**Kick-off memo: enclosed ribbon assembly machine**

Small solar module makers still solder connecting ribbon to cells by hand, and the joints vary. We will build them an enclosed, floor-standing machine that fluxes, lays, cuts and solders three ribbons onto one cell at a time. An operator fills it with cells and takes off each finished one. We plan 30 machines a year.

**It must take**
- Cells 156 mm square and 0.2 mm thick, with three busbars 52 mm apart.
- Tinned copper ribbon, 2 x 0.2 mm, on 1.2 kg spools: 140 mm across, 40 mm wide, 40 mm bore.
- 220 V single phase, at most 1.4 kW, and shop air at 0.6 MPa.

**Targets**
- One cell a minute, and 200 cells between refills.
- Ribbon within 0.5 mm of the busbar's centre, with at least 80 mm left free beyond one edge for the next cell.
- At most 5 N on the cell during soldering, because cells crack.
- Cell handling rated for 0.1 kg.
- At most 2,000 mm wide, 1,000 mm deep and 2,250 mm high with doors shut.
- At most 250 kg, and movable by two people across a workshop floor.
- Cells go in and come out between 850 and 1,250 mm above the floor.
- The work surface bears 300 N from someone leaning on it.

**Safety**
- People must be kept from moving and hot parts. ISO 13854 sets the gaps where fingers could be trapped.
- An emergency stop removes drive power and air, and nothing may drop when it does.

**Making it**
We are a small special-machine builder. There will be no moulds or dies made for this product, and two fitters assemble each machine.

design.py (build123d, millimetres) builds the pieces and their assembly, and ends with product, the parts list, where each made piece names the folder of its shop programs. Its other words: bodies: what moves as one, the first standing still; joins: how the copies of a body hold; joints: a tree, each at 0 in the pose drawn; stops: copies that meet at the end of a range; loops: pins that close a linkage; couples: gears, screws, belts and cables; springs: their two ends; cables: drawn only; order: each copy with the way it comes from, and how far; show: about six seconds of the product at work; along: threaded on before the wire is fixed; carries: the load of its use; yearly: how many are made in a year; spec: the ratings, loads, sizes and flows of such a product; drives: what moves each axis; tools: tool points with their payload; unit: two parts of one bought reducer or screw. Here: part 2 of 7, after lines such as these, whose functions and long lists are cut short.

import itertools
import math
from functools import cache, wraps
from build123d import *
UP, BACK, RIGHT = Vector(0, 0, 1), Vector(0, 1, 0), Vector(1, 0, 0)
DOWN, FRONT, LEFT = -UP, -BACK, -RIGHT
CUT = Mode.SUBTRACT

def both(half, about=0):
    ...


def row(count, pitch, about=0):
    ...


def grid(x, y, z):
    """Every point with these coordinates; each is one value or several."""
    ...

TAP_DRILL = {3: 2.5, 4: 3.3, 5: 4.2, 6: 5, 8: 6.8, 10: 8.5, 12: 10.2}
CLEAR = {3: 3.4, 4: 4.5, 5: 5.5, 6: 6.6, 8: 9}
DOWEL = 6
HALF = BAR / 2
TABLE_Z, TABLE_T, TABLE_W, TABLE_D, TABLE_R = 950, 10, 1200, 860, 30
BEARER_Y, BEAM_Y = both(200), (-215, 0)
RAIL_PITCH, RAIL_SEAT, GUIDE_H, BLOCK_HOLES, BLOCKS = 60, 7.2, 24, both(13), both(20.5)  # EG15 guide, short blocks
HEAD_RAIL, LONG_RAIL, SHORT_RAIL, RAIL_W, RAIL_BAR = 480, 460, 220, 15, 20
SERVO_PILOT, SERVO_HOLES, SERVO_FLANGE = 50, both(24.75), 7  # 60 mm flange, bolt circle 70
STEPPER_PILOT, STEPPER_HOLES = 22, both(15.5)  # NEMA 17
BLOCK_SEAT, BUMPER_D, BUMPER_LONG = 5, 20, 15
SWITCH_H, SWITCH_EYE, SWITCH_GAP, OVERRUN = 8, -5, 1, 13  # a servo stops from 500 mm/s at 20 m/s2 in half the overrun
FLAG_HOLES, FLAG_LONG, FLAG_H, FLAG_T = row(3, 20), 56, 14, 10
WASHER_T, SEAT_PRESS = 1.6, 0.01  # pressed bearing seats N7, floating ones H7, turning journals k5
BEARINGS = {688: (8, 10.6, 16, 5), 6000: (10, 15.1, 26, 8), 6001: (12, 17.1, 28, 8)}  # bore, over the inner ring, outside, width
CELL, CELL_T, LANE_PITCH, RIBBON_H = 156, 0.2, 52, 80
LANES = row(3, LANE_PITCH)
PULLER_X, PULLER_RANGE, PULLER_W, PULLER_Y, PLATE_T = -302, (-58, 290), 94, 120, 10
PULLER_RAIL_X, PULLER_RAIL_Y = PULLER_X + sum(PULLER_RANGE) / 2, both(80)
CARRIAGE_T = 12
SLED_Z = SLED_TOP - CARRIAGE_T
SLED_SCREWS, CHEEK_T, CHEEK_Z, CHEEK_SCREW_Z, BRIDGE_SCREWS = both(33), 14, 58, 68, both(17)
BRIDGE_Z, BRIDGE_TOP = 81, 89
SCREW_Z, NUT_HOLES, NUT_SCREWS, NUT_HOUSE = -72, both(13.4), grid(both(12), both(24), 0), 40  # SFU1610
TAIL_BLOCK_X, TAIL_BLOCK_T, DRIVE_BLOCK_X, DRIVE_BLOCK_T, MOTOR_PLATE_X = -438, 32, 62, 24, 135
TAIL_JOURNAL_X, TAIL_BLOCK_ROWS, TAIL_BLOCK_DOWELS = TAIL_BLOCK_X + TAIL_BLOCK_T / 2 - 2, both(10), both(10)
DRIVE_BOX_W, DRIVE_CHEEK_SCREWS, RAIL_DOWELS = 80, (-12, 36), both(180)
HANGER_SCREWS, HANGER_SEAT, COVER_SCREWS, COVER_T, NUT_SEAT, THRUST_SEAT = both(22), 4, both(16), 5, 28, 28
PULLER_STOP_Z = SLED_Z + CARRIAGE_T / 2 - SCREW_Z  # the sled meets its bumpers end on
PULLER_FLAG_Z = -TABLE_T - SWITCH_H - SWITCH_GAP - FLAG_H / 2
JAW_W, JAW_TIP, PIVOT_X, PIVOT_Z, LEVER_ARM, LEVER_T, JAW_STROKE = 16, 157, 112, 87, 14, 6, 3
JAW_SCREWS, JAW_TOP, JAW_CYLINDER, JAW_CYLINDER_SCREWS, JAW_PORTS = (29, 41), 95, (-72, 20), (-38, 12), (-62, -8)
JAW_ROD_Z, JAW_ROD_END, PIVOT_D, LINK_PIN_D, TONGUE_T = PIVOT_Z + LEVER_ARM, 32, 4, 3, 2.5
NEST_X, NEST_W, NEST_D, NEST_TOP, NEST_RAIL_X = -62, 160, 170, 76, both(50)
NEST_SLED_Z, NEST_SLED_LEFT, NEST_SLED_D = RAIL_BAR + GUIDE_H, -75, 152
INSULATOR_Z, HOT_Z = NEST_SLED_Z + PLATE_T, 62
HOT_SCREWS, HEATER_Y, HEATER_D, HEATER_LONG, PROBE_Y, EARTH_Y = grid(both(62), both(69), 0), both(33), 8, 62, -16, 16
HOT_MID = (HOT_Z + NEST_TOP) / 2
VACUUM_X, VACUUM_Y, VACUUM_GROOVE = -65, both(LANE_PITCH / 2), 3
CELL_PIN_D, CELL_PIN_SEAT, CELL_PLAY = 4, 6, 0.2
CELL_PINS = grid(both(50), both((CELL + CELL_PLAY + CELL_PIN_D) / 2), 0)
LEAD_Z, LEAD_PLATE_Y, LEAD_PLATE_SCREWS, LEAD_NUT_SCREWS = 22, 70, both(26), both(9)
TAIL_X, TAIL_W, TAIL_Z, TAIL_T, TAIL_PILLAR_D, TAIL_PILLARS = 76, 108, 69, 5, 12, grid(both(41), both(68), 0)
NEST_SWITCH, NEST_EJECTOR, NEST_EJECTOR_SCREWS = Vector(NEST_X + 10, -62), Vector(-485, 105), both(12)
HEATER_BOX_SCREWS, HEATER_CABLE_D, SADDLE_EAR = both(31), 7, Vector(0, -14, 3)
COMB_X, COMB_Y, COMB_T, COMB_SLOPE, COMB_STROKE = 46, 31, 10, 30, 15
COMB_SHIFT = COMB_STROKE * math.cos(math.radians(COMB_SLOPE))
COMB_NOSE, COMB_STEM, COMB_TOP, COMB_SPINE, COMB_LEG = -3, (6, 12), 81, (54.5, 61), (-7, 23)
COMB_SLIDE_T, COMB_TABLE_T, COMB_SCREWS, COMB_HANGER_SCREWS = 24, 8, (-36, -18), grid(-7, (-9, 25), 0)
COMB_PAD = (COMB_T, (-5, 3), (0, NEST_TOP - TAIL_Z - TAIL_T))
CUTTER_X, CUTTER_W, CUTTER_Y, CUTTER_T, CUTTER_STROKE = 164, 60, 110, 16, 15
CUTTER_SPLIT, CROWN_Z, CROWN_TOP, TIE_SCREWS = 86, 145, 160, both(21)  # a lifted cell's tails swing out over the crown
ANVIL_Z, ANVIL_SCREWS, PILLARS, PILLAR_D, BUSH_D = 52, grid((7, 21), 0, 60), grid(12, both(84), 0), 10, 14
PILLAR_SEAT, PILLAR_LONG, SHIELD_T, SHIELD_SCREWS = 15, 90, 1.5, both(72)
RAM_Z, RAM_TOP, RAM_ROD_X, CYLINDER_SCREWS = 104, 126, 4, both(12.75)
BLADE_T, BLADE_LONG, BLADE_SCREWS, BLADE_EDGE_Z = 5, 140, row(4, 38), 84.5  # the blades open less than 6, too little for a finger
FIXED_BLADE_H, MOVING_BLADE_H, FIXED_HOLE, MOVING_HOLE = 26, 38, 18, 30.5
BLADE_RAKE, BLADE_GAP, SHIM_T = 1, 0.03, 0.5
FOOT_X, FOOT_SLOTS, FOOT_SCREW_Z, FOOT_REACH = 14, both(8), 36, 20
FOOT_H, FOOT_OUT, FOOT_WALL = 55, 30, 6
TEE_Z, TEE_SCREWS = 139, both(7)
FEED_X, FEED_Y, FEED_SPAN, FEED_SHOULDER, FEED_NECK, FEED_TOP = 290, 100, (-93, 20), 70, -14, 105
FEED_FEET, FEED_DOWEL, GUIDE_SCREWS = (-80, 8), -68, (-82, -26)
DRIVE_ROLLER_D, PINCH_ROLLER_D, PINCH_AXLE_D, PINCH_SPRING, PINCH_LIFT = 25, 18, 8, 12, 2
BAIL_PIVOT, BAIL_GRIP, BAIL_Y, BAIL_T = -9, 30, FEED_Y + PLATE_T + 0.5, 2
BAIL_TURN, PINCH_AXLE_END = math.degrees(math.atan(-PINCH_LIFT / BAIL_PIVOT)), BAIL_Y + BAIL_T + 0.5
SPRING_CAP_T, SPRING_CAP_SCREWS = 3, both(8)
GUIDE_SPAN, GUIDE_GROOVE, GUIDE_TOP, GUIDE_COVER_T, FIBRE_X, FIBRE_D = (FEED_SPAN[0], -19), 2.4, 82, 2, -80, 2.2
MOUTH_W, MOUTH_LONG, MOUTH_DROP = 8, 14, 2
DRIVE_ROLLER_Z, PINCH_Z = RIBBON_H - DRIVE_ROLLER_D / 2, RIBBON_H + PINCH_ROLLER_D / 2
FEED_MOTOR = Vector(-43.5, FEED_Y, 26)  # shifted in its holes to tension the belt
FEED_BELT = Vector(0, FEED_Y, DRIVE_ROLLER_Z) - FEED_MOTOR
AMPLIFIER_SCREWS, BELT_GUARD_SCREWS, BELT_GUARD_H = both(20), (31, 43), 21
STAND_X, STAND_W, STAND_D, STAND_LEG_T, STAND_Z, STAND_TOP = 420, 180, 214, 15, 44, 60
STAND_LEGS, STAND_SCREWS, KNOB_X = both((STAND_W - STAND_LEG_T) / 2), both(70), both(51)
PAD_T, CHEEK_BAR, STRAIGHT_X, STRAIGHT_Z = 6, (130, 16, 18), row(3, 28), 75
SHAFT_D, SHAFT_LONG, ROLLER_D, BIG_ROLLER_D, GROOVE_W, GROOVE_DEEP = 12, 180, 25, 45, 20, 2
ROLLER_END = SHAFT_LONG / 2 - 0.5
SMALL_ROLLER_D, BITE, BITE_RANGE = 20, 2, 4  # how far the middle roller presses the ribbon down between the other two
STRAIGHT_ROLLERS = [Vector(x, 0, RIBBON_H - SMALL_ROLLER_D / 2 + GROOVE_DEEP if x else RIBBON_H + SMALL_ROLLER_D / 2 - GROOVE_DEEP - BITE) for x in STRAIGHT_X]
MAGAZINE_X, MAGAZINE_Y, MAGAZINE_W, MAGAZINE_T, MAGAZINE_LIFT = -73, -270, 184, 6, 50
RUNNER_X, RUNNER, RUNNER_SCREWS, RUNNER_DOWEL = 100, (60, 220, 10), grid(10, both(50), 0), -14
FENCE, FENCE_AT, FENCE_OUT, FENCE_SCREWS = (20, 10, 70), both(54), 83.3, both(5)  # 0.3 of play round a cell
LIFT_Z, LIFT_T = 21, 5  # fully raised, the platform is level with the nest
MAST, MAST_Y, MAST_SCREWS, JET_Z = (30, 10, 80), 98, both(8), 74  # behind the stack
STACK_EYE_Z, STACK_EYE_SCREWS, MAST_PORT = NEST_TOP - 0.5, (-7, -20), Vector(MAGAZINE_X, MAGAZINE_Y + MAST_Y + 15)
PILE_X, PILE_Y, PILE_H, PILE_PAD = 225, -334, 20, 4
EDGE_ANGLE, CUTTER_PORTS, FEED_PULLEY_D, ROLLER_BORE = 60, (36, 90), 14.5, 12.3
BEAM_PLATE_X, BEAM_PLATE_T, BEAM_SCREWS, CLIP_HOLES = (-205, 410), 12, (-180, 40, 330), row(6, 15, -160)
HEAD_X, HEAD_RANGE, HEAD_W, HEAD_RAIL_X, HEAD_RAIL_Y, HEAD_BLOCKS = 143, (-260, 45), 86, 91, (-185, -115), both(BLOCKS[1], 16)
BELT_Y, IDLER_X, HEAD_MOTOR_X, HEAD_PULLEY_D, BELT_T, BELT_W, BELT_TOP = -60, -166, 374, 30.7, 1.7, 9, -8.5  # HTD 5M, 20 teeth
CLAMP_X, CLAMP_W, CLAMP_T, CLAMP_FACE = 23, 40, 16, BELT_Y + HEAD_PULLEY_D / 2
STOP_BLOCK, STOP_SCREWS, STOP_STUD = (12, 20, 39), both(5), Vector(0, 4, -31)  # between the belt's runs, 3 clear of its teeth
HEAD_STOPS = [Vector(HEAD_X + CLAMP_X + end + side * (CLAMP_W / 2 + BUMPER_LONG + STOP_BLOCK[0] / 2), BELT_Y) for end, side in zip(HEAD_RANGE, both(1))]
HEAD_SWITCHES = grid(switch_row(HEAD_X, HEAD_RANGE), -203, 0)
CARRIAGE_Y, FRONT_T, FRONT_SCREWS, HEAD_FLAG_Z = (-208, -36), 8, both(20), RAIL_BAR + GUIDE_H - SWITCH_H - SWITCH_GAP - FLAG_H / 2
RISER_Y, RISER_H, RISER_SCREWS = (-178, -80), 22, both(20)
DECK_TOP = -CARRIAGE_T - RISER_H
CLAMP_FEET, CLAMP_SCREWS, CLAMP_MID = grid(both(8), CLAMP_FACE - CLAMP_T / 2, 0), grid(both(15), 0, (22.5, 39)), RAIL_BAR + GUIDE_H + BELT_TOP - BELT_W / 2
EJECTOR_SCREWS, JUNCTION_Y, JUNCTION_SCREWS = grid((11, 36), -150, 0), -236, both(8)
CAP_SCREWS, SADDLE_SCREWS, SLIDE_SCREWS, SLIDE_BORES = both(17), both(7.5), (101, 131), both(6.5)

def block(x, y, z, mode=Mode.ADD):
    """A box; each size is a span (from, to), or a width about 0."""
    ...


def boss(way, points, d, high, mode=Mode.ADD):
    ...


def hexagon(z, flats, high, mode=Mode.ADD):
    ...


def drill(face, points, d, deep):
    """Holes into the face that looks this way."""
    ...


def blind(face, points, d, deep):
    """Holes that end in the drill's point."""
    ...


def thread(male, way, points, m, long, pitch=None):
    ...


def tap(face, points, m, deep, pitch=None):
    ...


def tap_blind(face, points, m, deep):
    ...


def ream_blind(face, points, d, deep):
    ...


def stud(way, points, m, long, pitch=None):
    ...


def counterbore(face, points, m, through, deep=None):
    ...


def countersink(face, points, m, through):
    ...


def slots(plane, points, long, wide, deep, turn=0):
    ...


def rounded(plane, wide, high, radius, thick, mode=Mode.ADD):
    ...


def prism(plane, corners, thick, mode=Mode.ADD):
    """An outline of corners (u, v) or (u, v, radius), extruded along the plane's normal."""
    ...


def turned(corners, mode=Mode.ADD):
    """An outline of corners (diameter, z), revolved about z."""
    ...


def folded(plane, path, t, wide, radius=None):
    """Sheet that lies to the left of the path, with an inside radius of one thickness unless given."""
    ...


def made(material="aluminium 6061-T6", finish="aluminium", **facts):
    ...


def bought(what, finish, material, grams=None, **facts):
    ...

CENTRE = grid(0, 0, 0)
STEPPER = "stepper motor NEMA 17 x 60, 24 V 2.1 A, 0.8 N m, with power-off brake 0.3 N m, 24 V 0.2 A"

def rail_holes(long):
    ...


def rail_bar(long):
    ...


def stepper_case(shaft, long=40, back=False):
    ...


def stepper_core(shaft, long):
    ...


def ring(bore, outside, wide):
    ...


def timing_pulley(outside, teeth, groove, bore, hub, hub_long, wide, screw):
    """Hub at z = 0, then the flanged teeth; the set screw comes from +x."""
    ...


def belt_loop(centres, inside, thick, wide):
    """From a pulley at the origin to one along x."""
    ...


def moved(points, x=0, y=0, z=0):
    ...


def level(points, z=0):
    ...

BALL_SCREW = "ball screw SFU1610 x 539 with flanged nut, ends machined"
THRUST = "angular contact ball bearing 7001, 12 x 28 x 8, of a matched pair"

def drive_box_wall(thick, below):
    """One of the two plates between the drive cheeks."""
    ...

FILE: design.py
@made()
def make_screw_drive_block():
    proud = 0.2  # the cover clamps the outer rings
    face = DRIVE_BLOCK_T / 2 - proud
    with BuildPart() as p:
        drive_box_wall((-DRIVE_BLOCK_T / 2, face), 24)
        tap_blind(LEFT, grid(-DRIVE_BLOCK_T / 2, 0, PULLER_STOP_Z), 6, 12)
        drill(RIGHT, grid(face, 0, 0), 22, DRIVE_BLOCK_T)
        drill(RIGHT, grid(face, 0, 0), THRUST_SEAT, 16 - proud)
        tap_blind(RIGHT, grid(face, COVER_SCREWS, COVER_SCREWS), 4, 10)
    return p.part


@made()
def make_bearing_cover():
    with BuildPart() as p:
        rounded(Plane.XY, 44, 44, 4, COVER_T)
        drill(DOWN, CENTRE, 23, COVER_T)
        drill(DOWN, grid(COVER_SCREWS, COVER_SCREWS, 0), CLEAR[4], COVER_T)
    return p.part


@made()
def make_servo_plate():
    with BuildPart() as p:
        drive_box_wall(CARRIAGE_T, 34)
        drill(RIGHT, grid(CARRIAGE_T / 2, 0, 0), SERVO_PILOT, CARRIAGE_T)
        tap(RIGHT, grid(CARRIAGE_T / 2, SERVO_HOLES, SERVO_HOLES), 5, CARRIAGE_T)
    return p.part


@made()
def make_drive_cheek():
    """Two of them make one box of drive block and servo plate, so that the thrust is borne by screws 73 apart."""
    with BuildPart() as p:
        block((DRIVE_BLOCK_X - 10, MOTOR_PLATE_X + 8), PLATE_T, (DRIVE_CHEEK_SCREWS[0] - 10, DRIVE_CHEEK_SCREWS[1] + 10))
        fillet(p.edges().filter_by(Axis.Y), 3)
        drill(FRONT, grid((DRIVE_BLOCK_X, MOTOR_PLATE_X), -PLATE_T / 2, DRIVE_CHEEK_SCREWS), CLEAR[5], PLATE_T)
    return p.part


@bought(BALL_SCREW, "steel", "steel", 780)
def make_ball_screw():
    """z is the machine's x."""
    tail, seat, journal = TAIL_JOURNAL_X, DRIVE_BLOCK_X - 4, BEARINGS[6000][0] + SEAT_PRESS / 2
    with BuildPart() as p:
        turned([(0, tail - 12), (journal, tail - 12), (journal, tail), (14, tail), (16, tail + 1), (16, seat), (12, seat), (12, seat + 30), (10, seat + 30), (10, seat + 45), (0, seat + 45)])
        thread(True, DOWN, grid(0, 0, seat + 30), 12, 15, 1)
    return p.part


def nut_holes(x):
    return grid(x, NUT_HOLES, NUT_HOLES)


@bought(BALL_SCREW, "steel", "steel", 190)
def make_ball_nut():
    with BuildPart() as p:
        boss(RIGHT, CENTRE, 48, 10)
        block((0, 10), 48, 40, Mode.INTERSECT)
        boss(LEFT, CENTRE, NUT_SEAT - 0.04, 47)
        drill(RIGHT, grid(10, 0, 0), 16.1, 57)
        drill(RIGHT, nut_holes(10), CLEAR[5], 10)
    return p.part


@made()
def make_nut_housing():
    top = SLED_Z - SCREW_Z
    with BuildPart() as p:
        block(NUT_HOUSE, 60, (-20, top))
        drill(RIGHT, grid(NUT_HOUSE / 2, 0, 0), NUT_SEAT, NUT_HOUSE)
        tap_blind(RIGHT, nut_holes(NUT_HOUSE / 2), 5, 12)
        tap_blind(UP, level(NUT_SCREWS, top), 5, 12)
    return p.part


@bought(THRUST, "steel", "steel", 8)
def make_thrust_inner_ring():
    with BuildPart() as p:
        ring(12, 17.1, 8)
    return p.part


@bought(THRUST, "steel", "steel", 14)
def make_thrust_outer_ring():
    with BuildPart() as p:
        ring(17.2, THRUST_SEAT, 8)
    return p.part


@bought("bearing locknut M12 x 1", "blackened steel", "steel")
def make_locknut():
    with BuildPart() as p:
        boss(UP, CENTRE, 17, 6)
        hexagon(6, 19, 7)
        tap(DOWN, CENTRE, 12, 13, 1)
    return p.part


@bought("clamp-hub disc coupling 30 x 35, bores 10 and 14, 6 N m", "aluminium", "aluminium", 55)
def make_coupling():
    with BuildPart() as p:
        turned([(10, 0), (30, 0), (30, 13), (25, 13), (25, 22), (30, 22), (30, 35), (14, 35), (14, 18), (10, 18)])
    return p.part


@made()
def make_puller_sled():
    with BuildPart() as p:
        block(PULLER_W, 2 * PULLER_Y, (0, CARRIAGE_T))
        counterbore(DOWN, [s + (0, y, 0) for y in PULLER_RAIL_Y for s in grid(BLOCKS, BLOCK_HOLES, 0)], 4, CARRIAGE_T, CARRIAGE_T - BLOCK_SEAT)
        counterbore(UP, level(NUT_SCREWS, CARRIAGE_T), 5, CARRIAGE_T)
        for face in (FRONT, BACK):
            tap_blind(face, grid(SLED_SCREWS, face.Y * PULLER_Y, CARRIAGE_T / 2), 5, 14)
        tap_blind(LEFT, moved(grid(-PULLER_W / 2, JUNCTION_SCREWS, CARRIAGE_T / 2), y=PULLER_RAIL_Y[0]), 4, 10)
    return p.part


# ---------------------------------------------------------------- puller head


@made()
def make_puller_upright():
    """Its inner face on y = 0."""
    with BuildPart() as p:
        block(PULLER_W, (-PLATE_T, 0), (SLED_Z, BRIDGE_TOP))
        counterbore(FRONT, grid(SLED_SCREWS, -PLATE_T, (SLED_Z + CARRIAGE_T / 2, CHEEK_SCREW_Z)), 5, PLATE_T)
        counterbore(FRONT, grid(FLAG_HOLES[::2], -PLATE_T, PULLER_FLAG_Z), 4, PLATE_T)
        drill(FRONT, grid(0, -PLATE_T, CHEEK_SCREW_Z), DOWEL, PLATE_T)
    return p.part


@made()
def make_puller_cheek():
    top = BRIDGE_Z - CHEEK_SCREW_Z
    with BuildPart() as p:
        block(PULLER_W, (0, CHEEK_T), (CHEEK_Z - CHEEK_SCREW_Z, top))
        tap(FRONT, grid(SLED_SCREWS, 0, 0), 5, CHEEK_T)
        drill(FRONT, CENTRE, DOWEL, CHEEK_T)
        tap_blind(UP, grid(BRIDGE_SCREWS, CHEEK_T / 2, top), 5, 11)
    return p.part


@made()
def make_puller_bridge():
    thick = BRIDGE_TOP - BRIDGE_Z
    with BuildPart() as p:
        block(PULLER_W, 2 * PULLER_Y - 0.4, (0, thick))
        drill(DOWN, grid(BRIDGE_SCREWS, both(PULLER_Y - CHEEK_T / 2), 0), CLEAR[5], thick)
        tap(DOWN, grid(JAW_SCREWS, LANES, 0), 4, thick)
        countersink(DOWN, grid(JAW_CYLINDER_SCREWS, LANES, 0), 4, thick)
    return p.part


@made("stainless steel 303", "steel")
def make_fixed_finger():
    """About the lever's pivot: a seat on the bridge, a fork, and the tongue whose ramp scoops the ribbon up."""
    seat, top, floor = BRIDGE_TOP - PIVOT_Z, JAW_TOP - PIVOT_Z, RIBBON_H - PIVOT_Z
    heel, tip = JAW_CYLINDER[1] + 2 - PIVOT_X, JAW_TIP - PIVOT_X
    with BuildPart() as p:
        prism(Plane.XZ.offset(-JAW_W / 2), [(heel, seat), (-59, seat, 3.5), (-59, floor - TONGUE_T), (tip, floor - TONGUE_T), (tip, floor - 2), (tip - 4, floor), (7, floor, 3.5), (7, top, 5), (heel, top)], JAW_W)
        slots(Plane.XY.offset(top), [(0, 0)], 40, LEVER_T + 0.2, top - floor)
        drill(FRONT, grid(0, -JAW_W / 2, 0), PIVOT_D, JAW_W)
        countersink(UP, moved(grid(JAW_SCREWS, 0, top), -PIVOT_X), 4, top - seat)
    return p.part


@made("stainless steel 420", "steel")
def make_moving_finger():
    tip, floor = JAW_TIP - PIVOT_X, RIBBON_H - PIVOT_Z
    with BuildPart() as p:
        prism(Plane.XY.offset(-LEVER_T / 2), [(-5, -5, 4), (tip - 13, -3.5, 4), (tip - 8, floor), (tip, floor), (tip, floor + 2.5), (5, 6, 4), (5, LEVER_ARM + 6, 3), (-5, LEVER_ARM + 6, 3)], LEVER_T)
        drill(UP, grid(0, 0, LEVER_T / 2), PIVOT_D + 0.03, LEVER_T)
        slots(Plane.XY.offset(LEVER_T / 2), [(0, LEVER_ARM)], 5.5, LINK_PIN_D + 0.1, LEVER_T, 90)
    return p.part


@made()
def make_finger_link():
    """About the pin that rocks the lever."""
    end = JAW_ROD_END - PIVOT_X
    with BuildPart() as p:
        block((end, 5), 14, 10)
        slots(Plane.XY.offset(5), [(0, 0)], 22, LEVER_T + 0.4, 10)
        drill(FRONT, grid(0, -7, 0), LINK_PIN_D, 14)
        tap_blind(LEFT, grid(end, 0, 0), 5, 12)
    return p.part


JAW_AIR = "block air cylinder, bore 16, stroke 4, with 24 V reed switch"


@bought(JAW_AIR, "aluminium", "aluminium", 85)
def make_jaw_cylinder():
    low = BRIDGE_TOP - JAW_ROD_Z
    with BuildPart() as p:
        block(JAW_CYLINDER, 22, (low, 11))
        chamfer(p.edges().filter_by(Axis.X).group_by(Axis.Z)[-1], 2)
        drill(RIGHT, grid(JAW_CYLINDER[1], 0, 0), 8.1, 36)
        drill(RIGHT, grid(-15, 0, 0), 16, 9 + JAW_STROKE)
        tap(DOWN, grid(JAW_CYLINDER_SCREWS, 0, low), 4, 7)
        tap(UP, grid(JAW_PORTS, 0, 11), 5, 4.5)
    return p.part


@bought(JAW_AIR, "steel", "steel", 22)
def make_jaw_piston():
    with BuildPart() as p:
        boss(LEFT, grid(-16, 0, 0), 15.9, 8)
        boss(RIGHT, grid(-16, 0, 0), 8, JAW_ROD_END + 16)
        stud(RIGHT, grid(JAW_ROD_END, 0, 0), 5, 10)
    return p.part


# ---------------------------------------------------------------- heated nest

LEAD_MOTOR = "stepper motor NEMA 17, 24 V 1.5 A, with lead screw Tr8 x 8 and bronze nut"


@made()
def make_short_rail_bar():
    with BuildPart() as p:
        rail_bar(SHORT_RAIL)
    return p.part


@bought(LEAD_MOTOR, "black paint", "steel", 220)
def make_nest_motor():
    with BuildPart() as p:
        stepper_case(8)
    return p.part


@bought(LEAD_MOTOR, "steel", "steel", 120)
def make_lead_screw():
    with BuildPart() as p:
        stepper_core(8, 150)
    return p.part


@bought(LEAD_MOTOR, "brass", "phosphor bronze", 14)
def make_lead_nut():
    with BuildPart() as p:
        turned([(8.1, -11.5), (10.2, -11.5), (10.2, 0), (24, 0), (24, 3.5), (8.1, 3.5)])
        drill(DOWN, grid(LEAD_NUT_SCREWS, 0, 0), CLEAR[3], 3.5)
    return p.part


@made()
def make_nest_motor_plate():
    with BuildPart() as p:
        block(64, CARRIAGE_T, (-LEAD_Z, 21))
        drill(FRONT, grid(0, -CARRIAGE_T / 2, 0), STEPPER_PILOT, CARRIAGE_T)
        drill(FRONT, grid(STEPPER_HOLES, -CARRIAGE_T / 2, STEPPER_HOLES), CLEAR[3], CARRIAGE_T)
        counterbore(UP, grid(LEAD_PLATE_SCREWS, 0, 21), 4, LEAD_Z + 21, 21)
    return p.part


@made()
def make_lead_nut_block():
    top = NEST_SLED_Z - LEAD_Z
    with BuildPart() as p:
        block(30, 16, (-13, top))
        drill(FRONT, grid(0, -8, 0), 10.5, 16)
        tap(FRONT, grid(LEAD_NUT_SCREWS, -8, 0), 3, 16)
        tap_blind(UP, grid(LEAD_NUT_SCREWS, 0, top), 4, 10)
    return p.part


def nest_block_screws(z):
    return [s + (x, 0, 0) for x in NEST_RAIL_X for s in grid(BLOCK_HOLES, BLOCKS, z)]


@made()
def make_nest_sled():
    hanger = COMB_X - COMB_SLIDE_T - NEST_X
    left, right, front, back = hanger - 1, COMB_X + COMB_T + 4 - NEST_X, COMB_LEG[0] - 3, COMB_Y + 29
    with BuildPart() as p:
        block((NEST_SLED_LEFT, TAIL_X - NEST_X + 50), NEST_SLED_D, (0, PLATE_T))
        prism(Plane.XY, [(left, front, 4.5), (right, front, 4.5), (right, back, 4.5), (left, back, 4.5)], PLATE_T, CUT)  # for the hold-down
        counterbore(UP, nest_block_screws(PLATE_T) + grid(LEAD_NUT_SCREWS, 0, PLATE_T) + moved(COMB_HANGER_SCREWS, hanger, 0, PLATE_T), 4, PLATE_T, PLATE_T - BLOCK_SEAT)
        tap(DOWN, HOT_SCREWS, 4, PLATE_T)
        tap(DOWN, moved(TAIL_PILLARS, TAIL_X - NEST_X), 5, PLATE_T)
        tap_blind(LEFT, grid(NEST_SLED_LEFT, HEATER_BOX_SCREWS, PLATE_T / 2), 4, 10)
    return p.part


@made("phenolic laminate", "#a08478 plastic")
def make_nest_insulator():
    with BuildPart() as p:
        block(NEST_W, NEST_D, (0, HOT_Z - INSULATOR_Z))
        drill(DOWN, HOT_SCREWS, CLEAR[4], HOT_Z - INSULATOR_Z)
    return p.part


@made()
def make_hot_plate():
    top, edge = NEST_TOP - HOT_MID, -NEST_W / 2
    with BuildPart() as p:
        block(NEST_W, NEST_D, 2 * top)
        counterbore(UP, level(HOT_SCREWS, top), 4, 2 * top, 5)
        ream_blind(UP, level(CELL_PINS, top), CELL_PIN_D, CELL_PIN_SEAT)
        slots(Plane.XY.offset(top), grid(0, VACUUM_Y, 0), VACUUM_GROOVE - 2 * VACUUM_X, VACUUM_GROOVE, 1)  # vacuum grooves between the busbars
        slots(Plane.XY.offset(-top), [(VACUUM_X, 0)], LANE_PITCH + VACUUM_GROOVE, VACUUM_GROOVE, -2, 90)  # joins them underneath, closed by the insulator
        drill(UP, grid(VACUUM_X, VACUUM_Y, top), 2, 2 * top)
        blind(LEFT, grid(edge, 0, 0), TAP_DRILL[5], 18)
        tap(LEFT, grid(edge, 0, 0), 5, 6)
        drill(DOWN, grid(VACUUM_X, 0, -top), 2, top)
        ream_blind(LEFT, grid(edge, HEATER_Y, 0), HEATER_D, HEATER_LONG)
        tap(DOWN, grid(edge + 30, HEATER_Y, -top), 3, top)
        tap_blind(LEFT, grid(edge, PROBE_Y, 0), 4, 8)
        tap_blind(LEFT, grid(edge, EARTH_Y, 0), 5, 10)  # the earth point, masked when the plate is anodised
    return p.part


@bought("tapered locating pin 4 p6, ground", "steel", "stainless steel 304")
def make_cell_pin():
    d = CELL_PIN_D + 0.02
    with BuildPart() as p:
        turned([(0, -CELL_PIN_SEAT), (d - 0.6, -CELL_PIN_SEAT), (d, 0.5 - CELL_PIN_SEAT), (d, 0.5), (1.6, 3.5), (0, 3.5)])
    return p.part


@bought("terminal box 30 x 50 x 22, three ceramic terminals 230 V 10 A, with strain-relief gland", "black plastic", "PPS-GF40", 45)
def make_heater_box():
    with BuildPart() as p:
        block((-30, 0), 50, (-20, 2))
        block((-4, 0), 74, 9)
        boss(FRONT, grid(-18, -25, -12), 14, 14)
        drill(FRONT, grid(-18, -39, -12), HEATER_CABLE_D, 10)
        drill(LEFT, grid(-4, HEATER_BOX_SCREWS, 0), CLEAR[4], 4)
    return p.part


@bought("cartridge heater 8 x 60, 220 V 100 W, with thermal fuse", "steel", "stainless steel 304", 16)
def make_heater():
    with BuildPart() as p:
        boss(DOWN, grid(0, 0, 0), HEATER_D - 0.04, HEATER_LONG - 2)
    return p.part


@bought("screw-in thermocouple, type K, M4", "steel", "stainless steel 304")
def make_thermocouple():
    with BuildPart() as p:
        hexagon(0, 7, 5)
        stud(DOWN, CENTRE, 4, 6)
    return p.part


@bought("solar cells 156 x 156, stacked {} mm high", "#3d3563 plastic", "glass", name="Cells {}", prop=True)
def make_cells(high):
    with BuildPart() as p:
        block(CELL, CELL, (0, high))
        chamfer(p.edges().filter_by(Axis.Z), 1.5)
    return p.part


@made()
def make_tail_plate():
    front, back = COMB_STEM[0] - 1, round(COMB_STEM[1] + COMB_SHIFT) + 1
    with BuildPart() as p:
        block(TAIL_W, NEST_D, (0, TAIL_T))
        for y in LANES:
            rounded(Plane((COMB_X + COMB_T / 2 - TAIL_X, y + (front + back) / 2, 0)), COMB_T + 2, back - front, 1, TAIL_T, CUT)  # for the comb
        countersink(UP, level(TAIL_PILLARS, TAIL_T), 5, TAIL_T)
    return p.part


@made()
def make_tail_pillar():
    with BuildPart() as p:
        ring(CLEAR[5], TAIL_PILLAR_D, TAIL_Z - INSULATOR_Z)
    return p.part


@bought("box vacuum ejector with silencer, 0.7 mm nozzle, for 4 mm tube", "#c4c4be plastic", "PBT-GF30", 25)
def make_nest_ejector():
    with BuildPart() as p:
        block(16, 45, (-22, 0))
        counterbore(DOWN, grid(0, NEST_EJECTOR_SCREWS, -22), 3, 22, 12)
    return p.part


# ---------------------------------------------------------------- ribbon hold-down

COMB_AIR = "air slide-table cylinder, twin bore 8, stroke 15, with stroke adjuster and two 24 V reed switches"


def comb_slope():
    """At the upper end of the slide, on the comb's left face, with z up the slope."""
    return Pos(0, COMB_Y, NEST_SLED_Z) * Rot(COMB_SLOPE - 90, 0, 0)


def comb_screws(x):
    return [(comb_slope() * Pos(x, 0, s)).position for s in COMB_SCREWS]


@made()
def make_comb_hanger():
    with BuildPart() as p:
        block((-CARRIAGE_T, 0), (COMB_HANGER_SCREWS[0].Y - 6, COMB_HANGER_SCREWS[1].Y + 6), (19, NEST_SLED_Z))
        tap_blind(UP, level(COMB_HANGER_SCREWS, NEST_SLED_Z), 4, 10)
        drill(RIGHT, comb_screws(0), CLEAR[4], CARRIAGE_T)
    return p.part


@bought(COMB_AIR, "aluminium", "aluminium", 55)
def make_comb_slide():
    middle = -(COMB_SLIDE_T + COMB_TABLE_T) / 2
    with BuildPart() as p:
        block((-COMB_SLIDE_T, -COMB_TABLE_T - 0.05), 26, (-44, 0))
        drill(UP, grid(middle, SLIDE_BORES, 0), 4.1, 12)
        drill(UP, grid(middle, SLIDE_BORES, -12), 8, COMB_STROKE + 8)
        tap(LEFT, grid(-COMB_SLIDE_T, 0, COMB_SCREWS), 4, 10)
        tap(DOWN, grid(middle, SLIDE_BORES, -44), 5, 4.5)
    return p.part


@bought(COMB_AIR, "aluminium", "aluminium", 40)
def make_comb_slide_table():
    middle = -(COMB_SLIDE_T + COMB_TABLE_T) / 2
    with BuildPart() as p:
        block((-COMB_TABLE_T, 0), 26, (-44, 6))
        block((2 - COMB_SLIDE_T, 0), 26, (0, 6))
        boss(DOWN, grid(middle, SLIDE_BORES, 0), 4, COMB_STROKE + 12)
        boss(DOWN, grid(middle, SLIDE_BORES, -COMB_STROKE - 12), 7.9, 8)
        tap(RIGHT, grid(0, 0, COMB_SCREWS), 3, 7)
    return p.part


@made()
def make_ribbon_comb():
    """Shut, each finger sinks its ribbon into a pad with about 10 N; open, it stands 2 clear of the passing jaws."""
    (low, high), (front, back), foot, r = COMB_SPINE, COMB_STEM, 20, 2.8
    finger = [(back, high, r), (back, COMB_TOP, 2), (COMB_NOSE, COMB_TOP, 2), (COMB_NOSE, NEST_TOP, 1), (front, NEST_TOP, r), (front, high, r)]
    fingers = [(y + u, *rest) for y in reversed(LANES) for u, *rest in finger]
    leg = [(COMB_LEG[0], low, r), (COMB_LEG[0], foot, 3), (COMB_LEG[1], foot, 3), (COMB_LEG[1], low, r)]
    with BuildPart() as p:
        prism(Plane.YZ, [(LANES[0] + front, low), *leg, (LANES[2] + back, low), *fingers[1:-1]], COMB_T)
        counterbore(RIGHT, comb_screws(COMB_T), 3, COMB_T)
    return p.part


@made("rubber EPDM", "black rubber")
def make_comb_pad():
    """It grips the ribbon, while the smooth finger slides home on it."""
    with BuildPart() as p:
        block(*COMB_PAD)
    return p.part


# ---------------------------------------------------------------- cutter

CUTTER_AIR = "air cylinder, bore 20, stroke 15, adjustable, with two 24 V reed switches"


@made(finish="#1c1c1e anodised aluminium")
def make_cutter_post():
    """One piece for front and back."""
    with BuildPart() as p:
        block(CUTTER_W, CUTTER_T, (0, CUTTER_SPLIT))
        drill(FRONT, moved(ANVIL_SCREWS, y=-CUTTER_T / 2), CLEAR[5], CUTTER_T)
        tap(FRONT, moved(grid(FOOT_SLOTS, -CUTTER_T / 2, FOOT_SCREW_Z), FOOT_X), 5, CUTTER_T)
        tap_blind(UP, grid(TIE_SCREWS, 0, CUTTER_SPLIT), 6, 16)
        ream_blind(DOWN, grid(-FOOT_X, 0, 0), DOWEL, 9)
    return p.part


@made()
def make_cutter_foot():
    """Its back on y = 0."""
    with BuildPart() as p:
        prism(Plane.YZ.offset(-16), [(0, 0), (FOOT_OUT, 0), (FOOT_OUT, FOOT_WALL), (FOOT_WALL, FOOT_WALL), (FOOT_WALL, FOOT_H), (0, FOOT_H)], 32)
        slots(Plane.XZ, [(x, FOOT_SCREW_Z - 5) for x in FOOT_SLOTS], 28, CLEAR[5], FOOT_WALL, 90)
        drill(DOWN, grid(0, FOOT_REACH, 0), CLEAR[6], FOOT_WALL)
    return p.part


@made()
def make_cutter_column():
    high = CROWN_Z - CUTTER_SPLIT
    with BuildPart() as p:
        block(CUTTER_W, CUTTER_T, (0, high))
        drill(DOWN, grid(TIE_SCREWS, 0, 0), CLEAR[8], high)
        tap(FRONT, grid(TEE_SCREWS, -CUTTER_T / 2, TEE_Z - CUTTER_SPLIT - 9), 3, CUTTER_T)
    return p.part


@made()
def make_cutter_crown():
    thick = CROWN_TOP - CROWN_Z
    with BuildPart() as p:
        block(CUTTER_W, 2 * (CUTTER_Y + CUTTER_T), (0, thick))
        counterbore(UP, grid(TIE_SCREWS, both(CUTTER_Y + CUTTER_T / 2), thick), 6, thick, 6)
        counterbore(DOWN, moved(grid(CYLINDER_SCREWS, CYLINDER_SCREWS, 0), RAM_ROD_X), 4, thick, 7)
        drill(DOWN, grid(RAM_ROD_X, 0, 0), 13, thick)
        drill(DOWN, PILLARS, PILLAR_D, thick)
        for face in (LEFT, RIGHT):
            tap_blind(face, grid(face.X * CUTTER_W / 2, SHIELD_SCREWS, thick / 2), 4, 8)
    return p.part


def cutter_shield(low):
    """Hangs from the crown, between the columns, down to this height."""
    rounded(Plane((0, (low + CROWN_TOP) / 2, 0)), 2 * CUTTER_Y, CROWN_TOP - low, 2, SHIELD_T)
    drill(DOWN, grid(SHIELD_SCREWS, (CROWN_Z + CROWN_TOP) / 2, 0), CLEAR[4], SHIELD_T)


@made("stainless steel 304", "steel")
def make_ram_shield():  # leaves 5 over the anvil on the feed side
    with BuildPart() as p:
        cutter_shield(RIBBON_H + 5)
    return p.part


@made("stainless steel 304", "steel")
def make_blade_shield():  # its notch lets the jaws in, and opens on the blades' faces only
    with BuildPart() as p:
        cutter_shield(RIBBON_H)
        rounded(Plane((0, RIBBON_H, 0)), BLADE_LONG - 12, 36, 3, SHIELD_T, CUT)
    return p.part


@bought("guide pillar 10 e7 x 90 with m6 press seat, hardened and ground", "chrome", "bearing steel 100Cr6")
def make_guide_pillar():  # runs with 0.04 in a bush that its press fit has closed to 10.01
    seat, shank = PILLAR_D + SEAT_PRESS, PILLAR_D - 0.03
    with BuildPart() as p:
        turned([(0, 0), (seat - 1, 0), (seat, 1), (seat, PILLAR_SEAT), (shank, PILLAR_SEAT), (shank, PILLAR_LONG - 2), (shank - 2, PILLAR_LONG), (0, PILLAR_LONG)])
    return p.part


@made(finish="#1c1c1e anodised aluminium")
def make_anvil_bar():
    with BuildPart() as p:
        block((0, 28), 2 * CUTTER_Y, (ANVIL_Z, RIBBON_H))
        ream_blind(UP, level(PILLARS, RIBBON_H), PILLAR_D, PILLAR_SEAT)
        tap_blind(LEFT, grid(0, BLADE_SCREWS, RIBBON_H - FIXED_HOLE), 4, 10)
        for face in (FRONT, BACK):
            tap_blind(face, moved(ANVIL_SCREWS, y=face.Y * CUTTER_Y), 5, 12)
    return p.part


@made()
def make_cutter_ram():
    high = RAM_TOP - RAM_Z
    with BuildPart() as p:
        block((-BLADE_T, 25), 196, (0, high))
        drill(DOWN, PILLARS, BUSH_D, high)
        counterbore(DOWN, grid(RAM_ROD_X, 0, 0), 5, high, 11)
        tap_blind(LEFT, grid(-BLADE_T, BLADE_SCREWS, BLADE_EDGE_Z + MOVING_HOLE - RAM_Z), 4, 10)
    return p.part


@bought("oil-free bronze bush 10 x 14 x 22", "brass", "sintered bronze")
def make_ram_bush():
    with BuildPart() as p:
        ring(PILLAR_D + 0.03, BUSH_D + 0.04, RAM_TOP - RAM_Z)
    return p.part


@made("tool steel O1", "blackened steel")
def make_fixed_blade():
    """The edge lies along x at y = 0."""
    with BuildPart() as p:
        block(BLADE_LONG, (-FIXED_BLADE_H, 0), (0, BLADE_T - SHIM_T - BLADE_GAP))
        drill(DOWN, grid(BLADE_SCREWS, -FIXED_HOLE, 0), CLEAR[4], BLADE_T)
    return p.part


@made("stainless steel 304", "steel")
def make_blade_shim():
    """Its gauge is chosen on assembly, and after each regrind, to set the gap between the blades."""
    with BuildPart() as p:
        block(BLADE_LONG, (-FIXED_BLADE_H, -0.5), (0, SHIM_T))
        drill(DOWN, grid(BLADE_SCREWS, -FIXED_HOLE, 0), CLEAR[4], SHIM_T)
    return p.part


@made("tool steel O1", "blackened steel")
def make_moving_blade():
    """The edge is raked, so it shears one ribbon at a time: 64 N of the cylinder's 155."""
    bevel = [(0, 0), (BLADE_T / math.tan(math.radians(EDGE_ANGLE)), BLADE_T), (-5, BLADE_T), (-5, 0)]
    with BuildPart() as p:
        block(BLADE_LONG, (-2, MOVING_BLADE_H), (0, BLADE_T))
        prism(Plane.YZ.rotated((0, 0, BLADE_RAKE)).offset(-BLADE_LONG), bevel, 2 * BLADE_LONG, CUT)
        drill(DOWN, grid(BLADE_SCREWS, MOVING_HOLE, 0), CLEAR[4], BLADE_T)
    return p.part


@bought(CUTTER_AIR, "aluminium", "aluminium", 240)
def make_cutter_cylinder():
    with BuildPart() as p:
        rounded(Plane.XY, 35, 35, 3, 100)
        boss(UP, grid(0, 0, 100), 26, 16)
        drill(DOWN, CENTRE, 10.1, 35)
        drill(DOWN, grid(0, 0, 35), 20, CUTTER_STROKE + 10)
        tap(DOWN, grid(CYLINDER_SCREWS, CYLINDER_SCREWS, 0), 4, 10)
        tap(RIGHT, grid(17.5, 0, CUTTER_PORTS), 5, 4.5)
    return p.part


@bought(CUTTER_AIR, "steel", "steel", 70)
def make_cutter_piston():
    end, piston = RAM_TOP - CROWN_TOP, 35 + CUTTER_STROKE
    with BuildPart() as p:
        turned([(0, end), (10, end), (10, piston), (19.9, piston), (19.9, piston + 10), (0, piston + 10)])
        tap(DOWN, grid(0, 0, end), 5, 12)
    return p.part


@bought("pilot check valve, tee body for 4 mm tube", "#2a4fa8 plastic", "PBT-GF30", 12)
def make_check_valve():
    with BuildPart() as p:
        block(22, (-13, 0), (0, 5))
        boss(RIGHT, grid(-20, 0, 5), 10, 40)
        boss(FRONT, grid(0, 0, 4.5), 8, 22)
        drill(UP, grid(TEE_SCREWS, -9, 5), CLEAR[3], 5)
    return p.part


# ---------------------------------------------------------------- feed rollers


def feed_plate(inward, press, end_play):
    """Its inner face, which looks inward, on y = 0."""
    left, right = FEED_SPAN
    middle, plane = -inward.Y * PLATE_T / 2, Plane.XZ.offset(min(inward.Y, 0) * PLATE_T)
    prism(plane, [(left, 0), (right, 0), (right, FEED_TOP, 3), (FEED_NECK, FEED_TOP), (FEED_NECK, FEED_SHOULDER, 4.5), (left, FEED_SHOULDER)], PLATE_T)
    slots(plane, [(0, PINCH_Z)], PINCH_AXLE_D + 2 * PINCH_LIFT, PINCH_AXLE_D + 0.1, -PLATE_T, 90)
    drill(inward, grid(BAIL_PIVOT, 0, PINCH_Z), PIVOT_D, PLATE_T)
    drill(inward, grid(0, 0, DRIVE_ROLLER_Z), 13, PLATE_T)
    drill(inward, grid(0, 0, DRIVE_ROLLER_Z), BEARINGS[688][2] - press, BEARINGS[688][3] + end_play)
    drill(UP, grid(0, middle, FEED_TOP), 7.5, FEED_TOP - PINCH_Z)
    tap_blind(UP, grid(SPRING_CAP_SCREWS, middle, FEED_TOP), 3, 7)
    tap_blind(UP, grid(GUIDE_SCREWS, middle, FEED_SHOULDER), 4, 11)
    tap_blind(DOWN, grid(FEED_FEET, middle, 0), 5, 12)
    ream_blind(DOWN, grid(FEED_DOWEL, middle, 0), DOWEL, 9)


@made()
def make_front_feed_plate():
    with BuildPart() as p:
        feed_plate(BACK, 0, 0.5)
        tap(BACK, moved(grid(AMPLIFIER_SCREWS, 0, FEED_MOTOR.Z), FEED_MOTOR.X), 3, PLATE_T)
    return p.part

@made()
def make_rear_feed_plate():
    with BuildPart() as p:
        feed_plate(FRONT, SEAT_PRESS, 0)
        drill(FRONT, grid(FEED_MOTOR.X, 0, FEED_MOTOR.Z), STEPPER_PILOT + 0.5, PLATE_T)
        counterbore(BACK, moved(grid(STEPPER_HOLES, PLATE_T, STEPPER_HOLES), FEED_MOTOR.X, 0, FEED_MOTOR.Z), 3, PLATE_T, 4)
        tap(FRONT, [FEED_MOTOR + FRONT * FEED_Y + FEED_BELT.normalized() * s for s in BELT_GUARD_SCREWS], 3, PLATE_T)
    return p.part


@made("PETG", "black plastic")
def make_belt_guard():
    """From the motor's pulley along x."""
    with BuildPart() as p:
        for wide, high, mode in ((27, BELT_GUARD_H, Mode.ADD), (22, BELT_GUARD_H - 2.4, CUT)):
            with BuildSketch(), Locations((FEED_BELT.length / 2, 0)):
                SlotCenterToCenter(FEED_BELT.length, wide)
            extrude(amount=high, mode=mode)
        boss(UP, grid(BELT_GUARD_SCREWS, 0, 0), 8, BELT_GUARD_H)
        drill(DOWN, grid(BELT_GUARD_SCREWS, 0, 0), CLEAR[3], BELT_GUARD_H)
    return p.part


@made()
def make_ribbon_guide():
    """A change part: its grooves suit 2 mm ribbon."""
    floor, top = RIBBON_H + 0.2 - FEED_SHOULDER, GUIDE_TOP - FEED_SHOULDER  # the ribbon steps down onto the anvil
    with BuildPart() as mouth:  # ramped and flared toward the nip
        prism(Plane.XZ.offset(-MOUTH_W / 2), [(-MOUTH_LONG, 0), (0, -MOUTH_DROP), (0, top), (-MOUTH_LONG, top)], MOUTH_W)
        prism(Plane.XY.offset(-top), [(-MOUTH_LONG, -GUIDE_GROOVE / 2), (0, -MOUTH_W / 2), (0, MOUTH_W / 2), (-MOUTH_LONG, GUIDE_GROOVE / 2)], 2 * top, Mode.INTERSECT)
    with BuildPart() as p:
        block(GUIDE_SPAN, 2 * (FEED_Y + PLATE_T), (0, top))
        for y in LANES:
            block(FEED_SPAN, both(GUIDE_GROOVE / 2, y), (floor, top), CUT)
        with Locations(*grid(GUIDE_SPAN[1], LANES, floor)):
            add(mouth.part, mode=CUT)
        drill(DOWN, grid(GUIDE_SCREWS, both(FEED_Y + PLATE_T / 2), 0), CLEAR[4], top)
        drill(DOWN, grid(FIBRE_X, LANES, 0), FIBRE_D, floor)  # a fibre watches each lane
    return p.part


@made("stainless steel 304", "steel")
def make_guide_cover():
    with BuildPart() as p:
        block(GUIDE_SPAN, 2 * (FEED_Y + PLATE_T), (0, GUIDE_COVER_T))
        fillet(p.edges().filter_by(Axis.Z), 2)
        drill(DOWN, grid(GUIDE_SCREWS, both(FEED_Y + PLATE_T / 2), 0), CLEAR[4], GUIDE_COVER_T)
    return p.part


@made("stainless steel 303", "steel")
def make_drive_roller():
    body, journal = FEED_Y - 1, BEARINGS[688][0] + SEAT_PRESS / 2
    with BuildPart() as p:
        turned([(0, -FEED_Y - 6), (journal - 1, -FEED_Y - 6), (journal, -FEED_Y - 5.5), (journal, -FEED_Y), (10.4, -FEED_Y), (10.4, -body), (DRIVE_ROLLER_D, -body),
                (DRIVE_ROLLER_D, body), (10.4, body), (10.4, FEED_Y), (journal, FEED_Y), (journal, FEED_Y + 26.5), (journal - 1, FEED_Y + 27), (0, FEED_Y + 27)])
        block((3.5, 5), 8, (FEED_Y + 10, FEED_Y + 27), CUT)
    return p.part


@bought("urethane-covered idler roller 18 x 199, with ball bearings of bore 8", "#b9b2a4 plastic", "TPU", 95)
def make_pinch_roller():
    with BuildPart() as p:
        ring(PINCH_AXLE_D + 0.1, PINCH_ROLLER_D, 2 * FEED_Y - 1)
    return p.part


@made("stainless steel 303", "steel")
def make_pinch_axle():
    with BuildPart() as p:
        Cylinder(PINCH_AXLE_D / 2, 2 * PINCH_AXLE_END)
        for face in (UP, DOWN):
            tap_blind(face, [face * PINCH_AXLE_END], 5, 10)
    return p.part


@made("stainless steel 304", "steel")
def make_nip_bail():
    """About the pinch axle. Raised with 50 N, it opens the nip for threading."""
    heel, web = BAIL_PIVOT - 6, BAIL_GRIP + BAIL_T
    with BuildPart() as p:
        folded(Plane.XY, [(heel, BAIL_Y), (BAIL_GRIP, BAIL_Y), (BAIL_GRIP, -BAIL_Y), (heel, -BAIL_Y)], BAIL_T, 40)
        prism(Plane.XZ.offset(-PINCH_AXLE_END), [(heel, -7.5, 4), (8, -7.5, 4), (18, 4, 2), (web, 4), (web, 17), (15, 17, 4), (4, 7.5, 4), (heel, 7.5, 4)], 2 * PINCH_AXLE_END, Mode.INTERSECT)
        drill(FRONT, grid(BAIL_PIVOT, -PINCH_AXLE_END, 0), PIVOT_D + 0.2, 2 * PINCH_AXLE_END)
        slots(Plane.XZ.offset(PINCH_AXLE_END), [(0.1, 0)], PINCH_AXLE_D + 0.8, PINCH_AXLE_D + 0.2, 2 * PINCH_AXLE_END)
    return p.part


@made("spring steel", "steel")
def make_pinch_spring():
    with BuildPart() as p:
        ring(4.8, 7.2, PINCH_SPRING)  # 65 N as fitted, 108 N with the nip open
    return p.part


@made("stainless steel 304", "steel")
def make_spring_cap():
    with BuildPart() as p:
        rounded(Plane.XY, 26, PLATE_T, 2, SPRING_CAP_T)
        drill(DOWN, grid(SPRING_CAP_SCREWS, 0, 0), CLEAR[3], SPRING_CAP_T)
    return p.part


@bought(STEPPER, "black paint", "steel", 400)
def make_feed_stator():
    with BuildPart() as p:
        stepper_case(5, 60, back=True)
        block(42, 42, (-95, -60))  # the brake holds the dancer's pull when the power is off
        drill(UP, grid(0, 0, -60), 5.1, 22)
    return p.part


@bought(STEPPER, "steel", "steel", 70)
def make_feed_rotor():
    with BuildPart() as p:
        stepper_core(5, 24)
        boss(DOWN, grid(0, 0, -36), 5, 44)  # into the brake
        block((2, 3), 5, (9, 24), CUT)
    return p.part


@bought("timing pulley 3GT, 16 teeth, bore {}", "aluminium", "aluminium", 7, name="Feed pulley {}")
def make_feed_pulley(bore):
    with BuildPart() as p:
        timing_pulley(FEED_PULLEY_D, 16, 1.7, bore + 0.04, 16, 7, 7, 3)
    return p.part


@bought("timing belt 168-3GT-6", "black rubber", "rubber")
def make_feed_belt():
    with BuildPart() as p:
        belt_loop(FEED_BELT.length, FEED_PULLEY_D, 1.2, 6)
    return p.part


@bought("fibre sensor amplifier, three channels, 24 V 40 mA", "black plastic", "PC", 40)
def make_fibre_amplifier():
    with BuildPart() as p:
        rounded(Plane.XY, 56, 25, 9, 12)
        counterbore(UP, grid(AMPLIFIER_SCREWS, 0, 12), 3, 12, 6)
    return p.part


# ---------------------------------------------------------------- straightener


@made()
def make_stand_leg():
    with BuildPart() as p:
        block(STAND_LEG_T, STAND_D, (0, STAND_Z))
        drill(DOWN, grid(0, STAND_SCREWS, 0), CLEAR[6], STAND_Z)
        ream_blind(DOWN, CENTRE, DOWEL, 9)
    return p.part


@made()
def make_stand_plate():
    thick = STAND_TOP - STAND_Z
    with BuildPart() as p:
        block(STAND_W, STAND_D, (0, thick))
        counterbore(UP, grid(STAND_LEGS, STAND_SCREWS, thick), 6, thick, 9.5)
        tap(UP, grid(KNOB_X, both((SHAFT_LONG + CHEEK_BAR[1]) / 2), thick), 6, thick)
    return p.part


@made("acetal (POM)", "black plastic")
def make_height_pad():
    with BuildPart() as p:
        block(*CHEEK_BAR[:2], (0, PAD_T))
        drill(DOWN, grid(KNOB_X, 0, 0), CLEAR[6], PAD_T)
    return p.part


@made()
def make_roller_bar():
    """The middle roller is clamped in a slot, and set until it just takes the curl out of the ribbons."""
    long, thick, high = CHEEK_BAR
    first, middle, last = moved(STRAIGHT_ROLLERS, 0, -thick / 2, -STRAIGHT_Z)
    half = [(long / 2, -high / 2), (long / 2, high / 2), (8, high / 2, 4.5), (8, middle.Z + 9, 5)]
    with BuildPart() as p:
        prism(Plane.XZ.offset(-thick / 2), half + [(-x, *rest) for x, *rest in reversed(half)], thick)
        drill(UP, grid(KNOB_X, 0, high / 2), CLEAR[6], high)
        drill(FRONT, [first, last], CLEAR[6], thick)
        slots(Plane.XZ.offset(thick / 2), [(0, middle.Z)], CLEAR[6] + BITE_RANGE, CLEAR[6], thick, 90)
    return p.part


def tapped_shaft(d, long=SHAFT_LONG):
    Cylinder(d / 2, long)
    for face in (UP, DOWN):
        tap_blind(face, [face * (long / 2)], 6, 17)


@made("stainless steel 303", "steel")
def make_roller_shaft():
    with BuildPart() as p:
        tapped_shaft(SHAFT_D)
    return p.part


def grooved_roller(d, bore=ROLLER_BORE, end=ROLLER_END):
    root = d - 2 * GROOVE_DEEP
    grooves = [corner for low, high in (both(GROOVE_W / 2, z) for z in LANES) for corner in ((d, low), (root, low), (root, high), (d, high))]
    turned([(bore, -end), (d - 1, -end), (d, 0.5 - end), *grooves, (d, end - 0.5), (d - 1, end), (bore, end)])


@made("acetal (POM)", "#c9b6ad plastic")
def make_straightening_roller():
    with BuildPart() as p:
        grooved_roller(SMALL_ROLLER_D)
    return p.part


@made("acetal (POM)", "#c9b6ad plastic")
def make_guide_roller():
    with BuildPart() as p:
        grooved_roller(ROLLER_D)
    return p.part


# ---------------------------------------------------------------- magazine

LIFTER = "electric cylinder, captive stepper NEMA 17, 24 V 1.5 A, stroke 50, 150 N"


@made()
def make_magazine_runner():
    with BuildPart() as p:
        block(*RUNNER[:2], (0, RUNNER[2]))
        counterbore(UP, level(RUNNER_SCREWS, RUNNER[2]), 6, RUNNER[2], 3.5)
        drill(DOWN, grid(RUNNER_DOWEL, 20, 0), DOWEL, RUNNER[2])
        tap(DOWN, grid(RUNNER_DOWEL, -20, 0), 5, RUNNER[2])
    return p.part


def fence_places():
    return [Rot(0, 0, 90 * k) * Pos(x, -FENCE_OUT, 0) for k in range(4) for x in FENCE_AT]


def fence_screws():
    return [(place * Pos(x, 0, 0)).position for place in fence_places() for x in FENCE_SCREWS]


@made(finish="#1c1c1e anodised aluminium")
def make_magazine_base():
    side = RUNNER_X + RUNNER_DOWEL
    with BuildPart() as p:
        block(MAGAZINE_W, MAGAZINE_W, (0, MAGAZINE_T))
        drill(DOWN, CENTRE, 16, MAGAZINE_T)
        countersink(DOWN, fence_screws(), 4, MAGAZINE_T)
        drill(DOWN, [Vector(side, 20, 0) * k for k in both(1)], DOWEL, MAGAZINE_T)
        drill(DOWN, [Vector(side, -20, 0) * k for k in both(1)], CLEAR[5], MAGAZINE_T)
    return p.part


@made(finish="#1c1c1e anodised aluminium")
def make_magazine_fence():
    with BuildPart() as p:
        block(*FENCE[:2], (0, FENCE[2]))
        tap_blind(DOWN, grid(FENCE_SCREWS, 0, 0), 4, 12)
    return p.part


@made()
def make_magazine_platform():
    with BuildPart() as p:
        rounded(Plane.XY, CELL - 2, CELL - 2, 4, LIFT_T)
        block(24, (0, MAST_Y - MAST[1] / 2 - SWITCH_H - SWITCH_GAP), (0, LIFT_T))  # the flag for the home switch
        countersink(UP, grid(0, 0, LIFT_T), 5, LIFT_T)
    return p.part


@made(finish="#1c1c1e anodised aluminium")
def make_magazine_mast():
    """It carries the home switch and the stack sensor, and blows between the top cells to part them."""
    wide, thick, high = MAST
    with BuildPart() as p:
        block(wide, thick, (0, high))
        tap_blind(DOWN, grid(MAST_SCREWS, 0, 0), 5, 12)
        tap(FRONT, grid(0, -thick / 2, LIFT_Z + LIFT_T / 2), 3, thick)
        tap_blind(RIGHT, moved(grid(wide / 2, 0, STACK_EYE_SCREWS), z=STACK_EYE_Z), 3, 10)
        tap_blind(BACK, grid(0, thick / 2, JET_Z), 5, 5)
        drill(FRONT, grid(0, -thick / 2, JET_Z), 1.5, thick)
    return p.part


@bought("laser spot sensor with background suppression, 0.3 mm spot, 24 V 15 mA", "black plastic", "PBT-GF30", 10)
def make_stack_sensor():  # the platform rises until the top cell's edge cuts its beam
    with BuildPart() as p:
        block((0, 8), 12, (-24, 4))
        boss(FRONT, grid(4, -6, 0), 5, 0.5)
        drill(LEFT, grid(0, 0, STACK_EYE_SCREWS), CLEAR[3], 8)
    return p.part


@bought(LIFTER, "black paint", "steel", 320)
def make_lifter_motor():
    with BuildPart() as p:
        stepper_case(12, back=True)
    return p.part


@bought(LIFTER, "steel", "steel", 90)
def make_lifter_rod():
    top, tail = TABLE_T + LIFT_Z, -40 - MAGAZINE_LIFT
    with BuildPart() as p:
        turned([(0, top), (12, top), (12, tail), (16, tail), (16, tail - 4), (0, tail - 4)])
        tap(UP, grid(0, 0, top), 5, 12)
    return p.part


@made("acetal (POM)", "white plastic")
def make_pile_pad():
    with BuildPart() as p:
        rounded(Plane.XY, CELL + 2, CELL + 2, 3, PILE_PAD)
    return p.part


# ---------------------------------------------------------------- gantry

IDLER = "idler pulley HTD 5M, 20 teeth, on two ball bearings"


@made()
def make_beam_plate():
    with BuildPart() as p:
        block(BEAM_PLATE_X, (BEAM_Y[0] - HALF, BEAM_Y[1] + HALF), (0, BEAM_PLATE_T))
        drill(DOWN, grid(BEAM_SCREWS, BEAM_Y, 0), CLEAR[6], BEAM_PLATE_T)
        tap(DOWN, moved(grid(rail_holes(HEAD_RAIL), HEAD_RAIL_Y, 0), HEAD_RAIL_X), 4, BEAM_PLATE_T)
        drill(DOWN, grid(HEAD_MOTOR_X, BELT_Y, 0), SERVO_PILOT, BEAM_PLATE_T)
        tap(DOWN, moved(grid(SERVO_HOLES, SERVO_HOLES, 0), HEAD_MOTOR_X, BELT_Y), 5, BEAM_PLATE_T)
        slots(Plane.XY, [(IDLER_X, BELT_Y)], 18, CLEAR[6], -BEAM_PLATE_T)  # tensions the belt
        drill(DOWN, [stop + BACK * y for stop in HEAD_STOPS for y in STOP_SCREWS], CLEAR[5], BEAM_PLATE_T)
        tap(DOWN, HEAD_SWITCHES, 3, BEAM_PLATE_T)
        tap_blind(FRONT, grid(CLIP_HOLES, BEAM_Y[0] - HALF, BEAM_PLATE_T / 2), 5, 8)  # a row of holes for cable clips
    return p.part


@made()
def make_long_rail_bar():
    with BuildPart() as p:
        rail_bar(HEAD_RAIL)
    return p.part


@made()
def make_stop_block():
    thick, wide, high = STOP_BLOCK
    with BuildPart() as p:
        block(thick, wide, (-high, 0))
        tap_blind(UP, grid(0, STOP_SCREWS, 0), 5, 11)
        tap(RIGHT, [STOP_STUD + RIGHT * thick / 2], 6, thick)
    return p.part


@bought("timing pulley HTD 5M, 20 teeth, bore 14", "black paint", "aluminium", 30)
def make_head_pulley():
    with BuildPart() as p:
        timing_pulley(HEAD_PULLEY_D, 20, 3, 14.04, 26, 7, BELT_W + 1, 4)
    return p.part


@bought(IDLER, "steel", "steel", 15)
def make_idler_hub():
    with BuildPart() as p:
        turned([(6.2, 0), (18, 0), (18, 6.9), (12, 6.9), (12, 19.1), (15, 19.1), (15, 21), (6.2, 21)])
    return p.part


@bought(IDLER, "black paint", "aluminium", 25)
def make_idler_wheel():
    with BuildPart() as p:
        turned([(12.1, 7), (38, 7), (38, 8), (HEAD_PULLEY_D, 8), (HEAD_PULLEY_D, 18), (38, 18), (38, 19), (12.1, 19)])
    return p.part


@bought("timing belt HTD 1180-5M-9", "black rubber", "rubber")
def make_head_belt():
    with BuildPart() as p:
        belt_loop(HEAD_MOTOR_X - IDLER_X, HEAD_PULLEY_D, BELT_T, BELT_W)
    return p.part


# ---------------------------------------------------------------- head


def head_block_screws(z):
    return [s + (0, y, 0) for y in HEAD_RAIL_Y for s in grid(HEAD_BLOCKS, BLOCK_HOLES, z)]


@made()
def make_head_carriage():
    with BuildPart() as p:
        block(HEAD_W, CARRIAGE_Y, (-CARRIAGE_T, 0))
        counterbore(DOWN, head_block_screws(-CARRIAGE_T), 4, CARRIAGE_T, CARRIAGE_T - BLOCK_SEAT)
        counterbore(DOWN, moved(CLAMP_FEET, CLAMP_X, 0, -CARRIAGE_T), 5, CARRIAGE_T)
        tap(UP, grid(RISER_SCREWS, RISER_Y, 0), 6, CARRIAGE_T)
        tap_blind(FRONT, grid(FRONT_SCREWS, CARRIAGE_Y[0], -CARRIAGE_T / 2), 4, 10)
    return p.part


@made()
def make_head_front():
    with BuildPart() as p:
        block(HEAD_W, -2 * DECK_TOP, (0, FRONT_T))
        for y in (-14, 3, 12):
            block(HEAD_W, both(1.5, y), (FRONT_T - 1, FRONT_T), CUT)
        counterbore(UP, grid(FLAG_HOLES, HEAD_FLAG_Z, FRONT_T), 4, FRONT_T, 3)
        countersink(UP, grid(FRONT_SCREWS, -CARRIAGE_T / 2, FRONT_T), 4, FRONT_T)
    return p.part


@made()
def make_belt_post():
    with BuildPart() as p:
        block(CLAMP_W, (-CLAMP_T, 0), (0, RAIL_BAR + GUIDE_H - 1))
        tap_blind(DOWN, moved(CLAMP_FEET, y=-CLAMP_FACE), 5, 12)
        tap_blind(BACK, CLAMP_SCREWS, 3, 11)
        slots(Plane.XZ, [(x, CLAMP_MID) for x in row(5, 5)], BELT_W + 5, 3.2, -2.2, 90)  # five teeth of the belt lie in these
    return p.part


@made()
def make_belt_clamp():
    with BuildPart() as p:
        block(CLAMP_W, (-BELT_T, 5), (18, RAIL_BAR + GUIDE_H - 1))
        block(CLAMP_W, (-BELT_T, -0.1), both(BELT_W / 2 + 0.2, CLAMP_MID), CUT)  # squeezes the belt
        drill(BACK, moved(CLAMP_SCREWS, y=5), CLEAR[3], 5 + BELT_T)
    return p.part
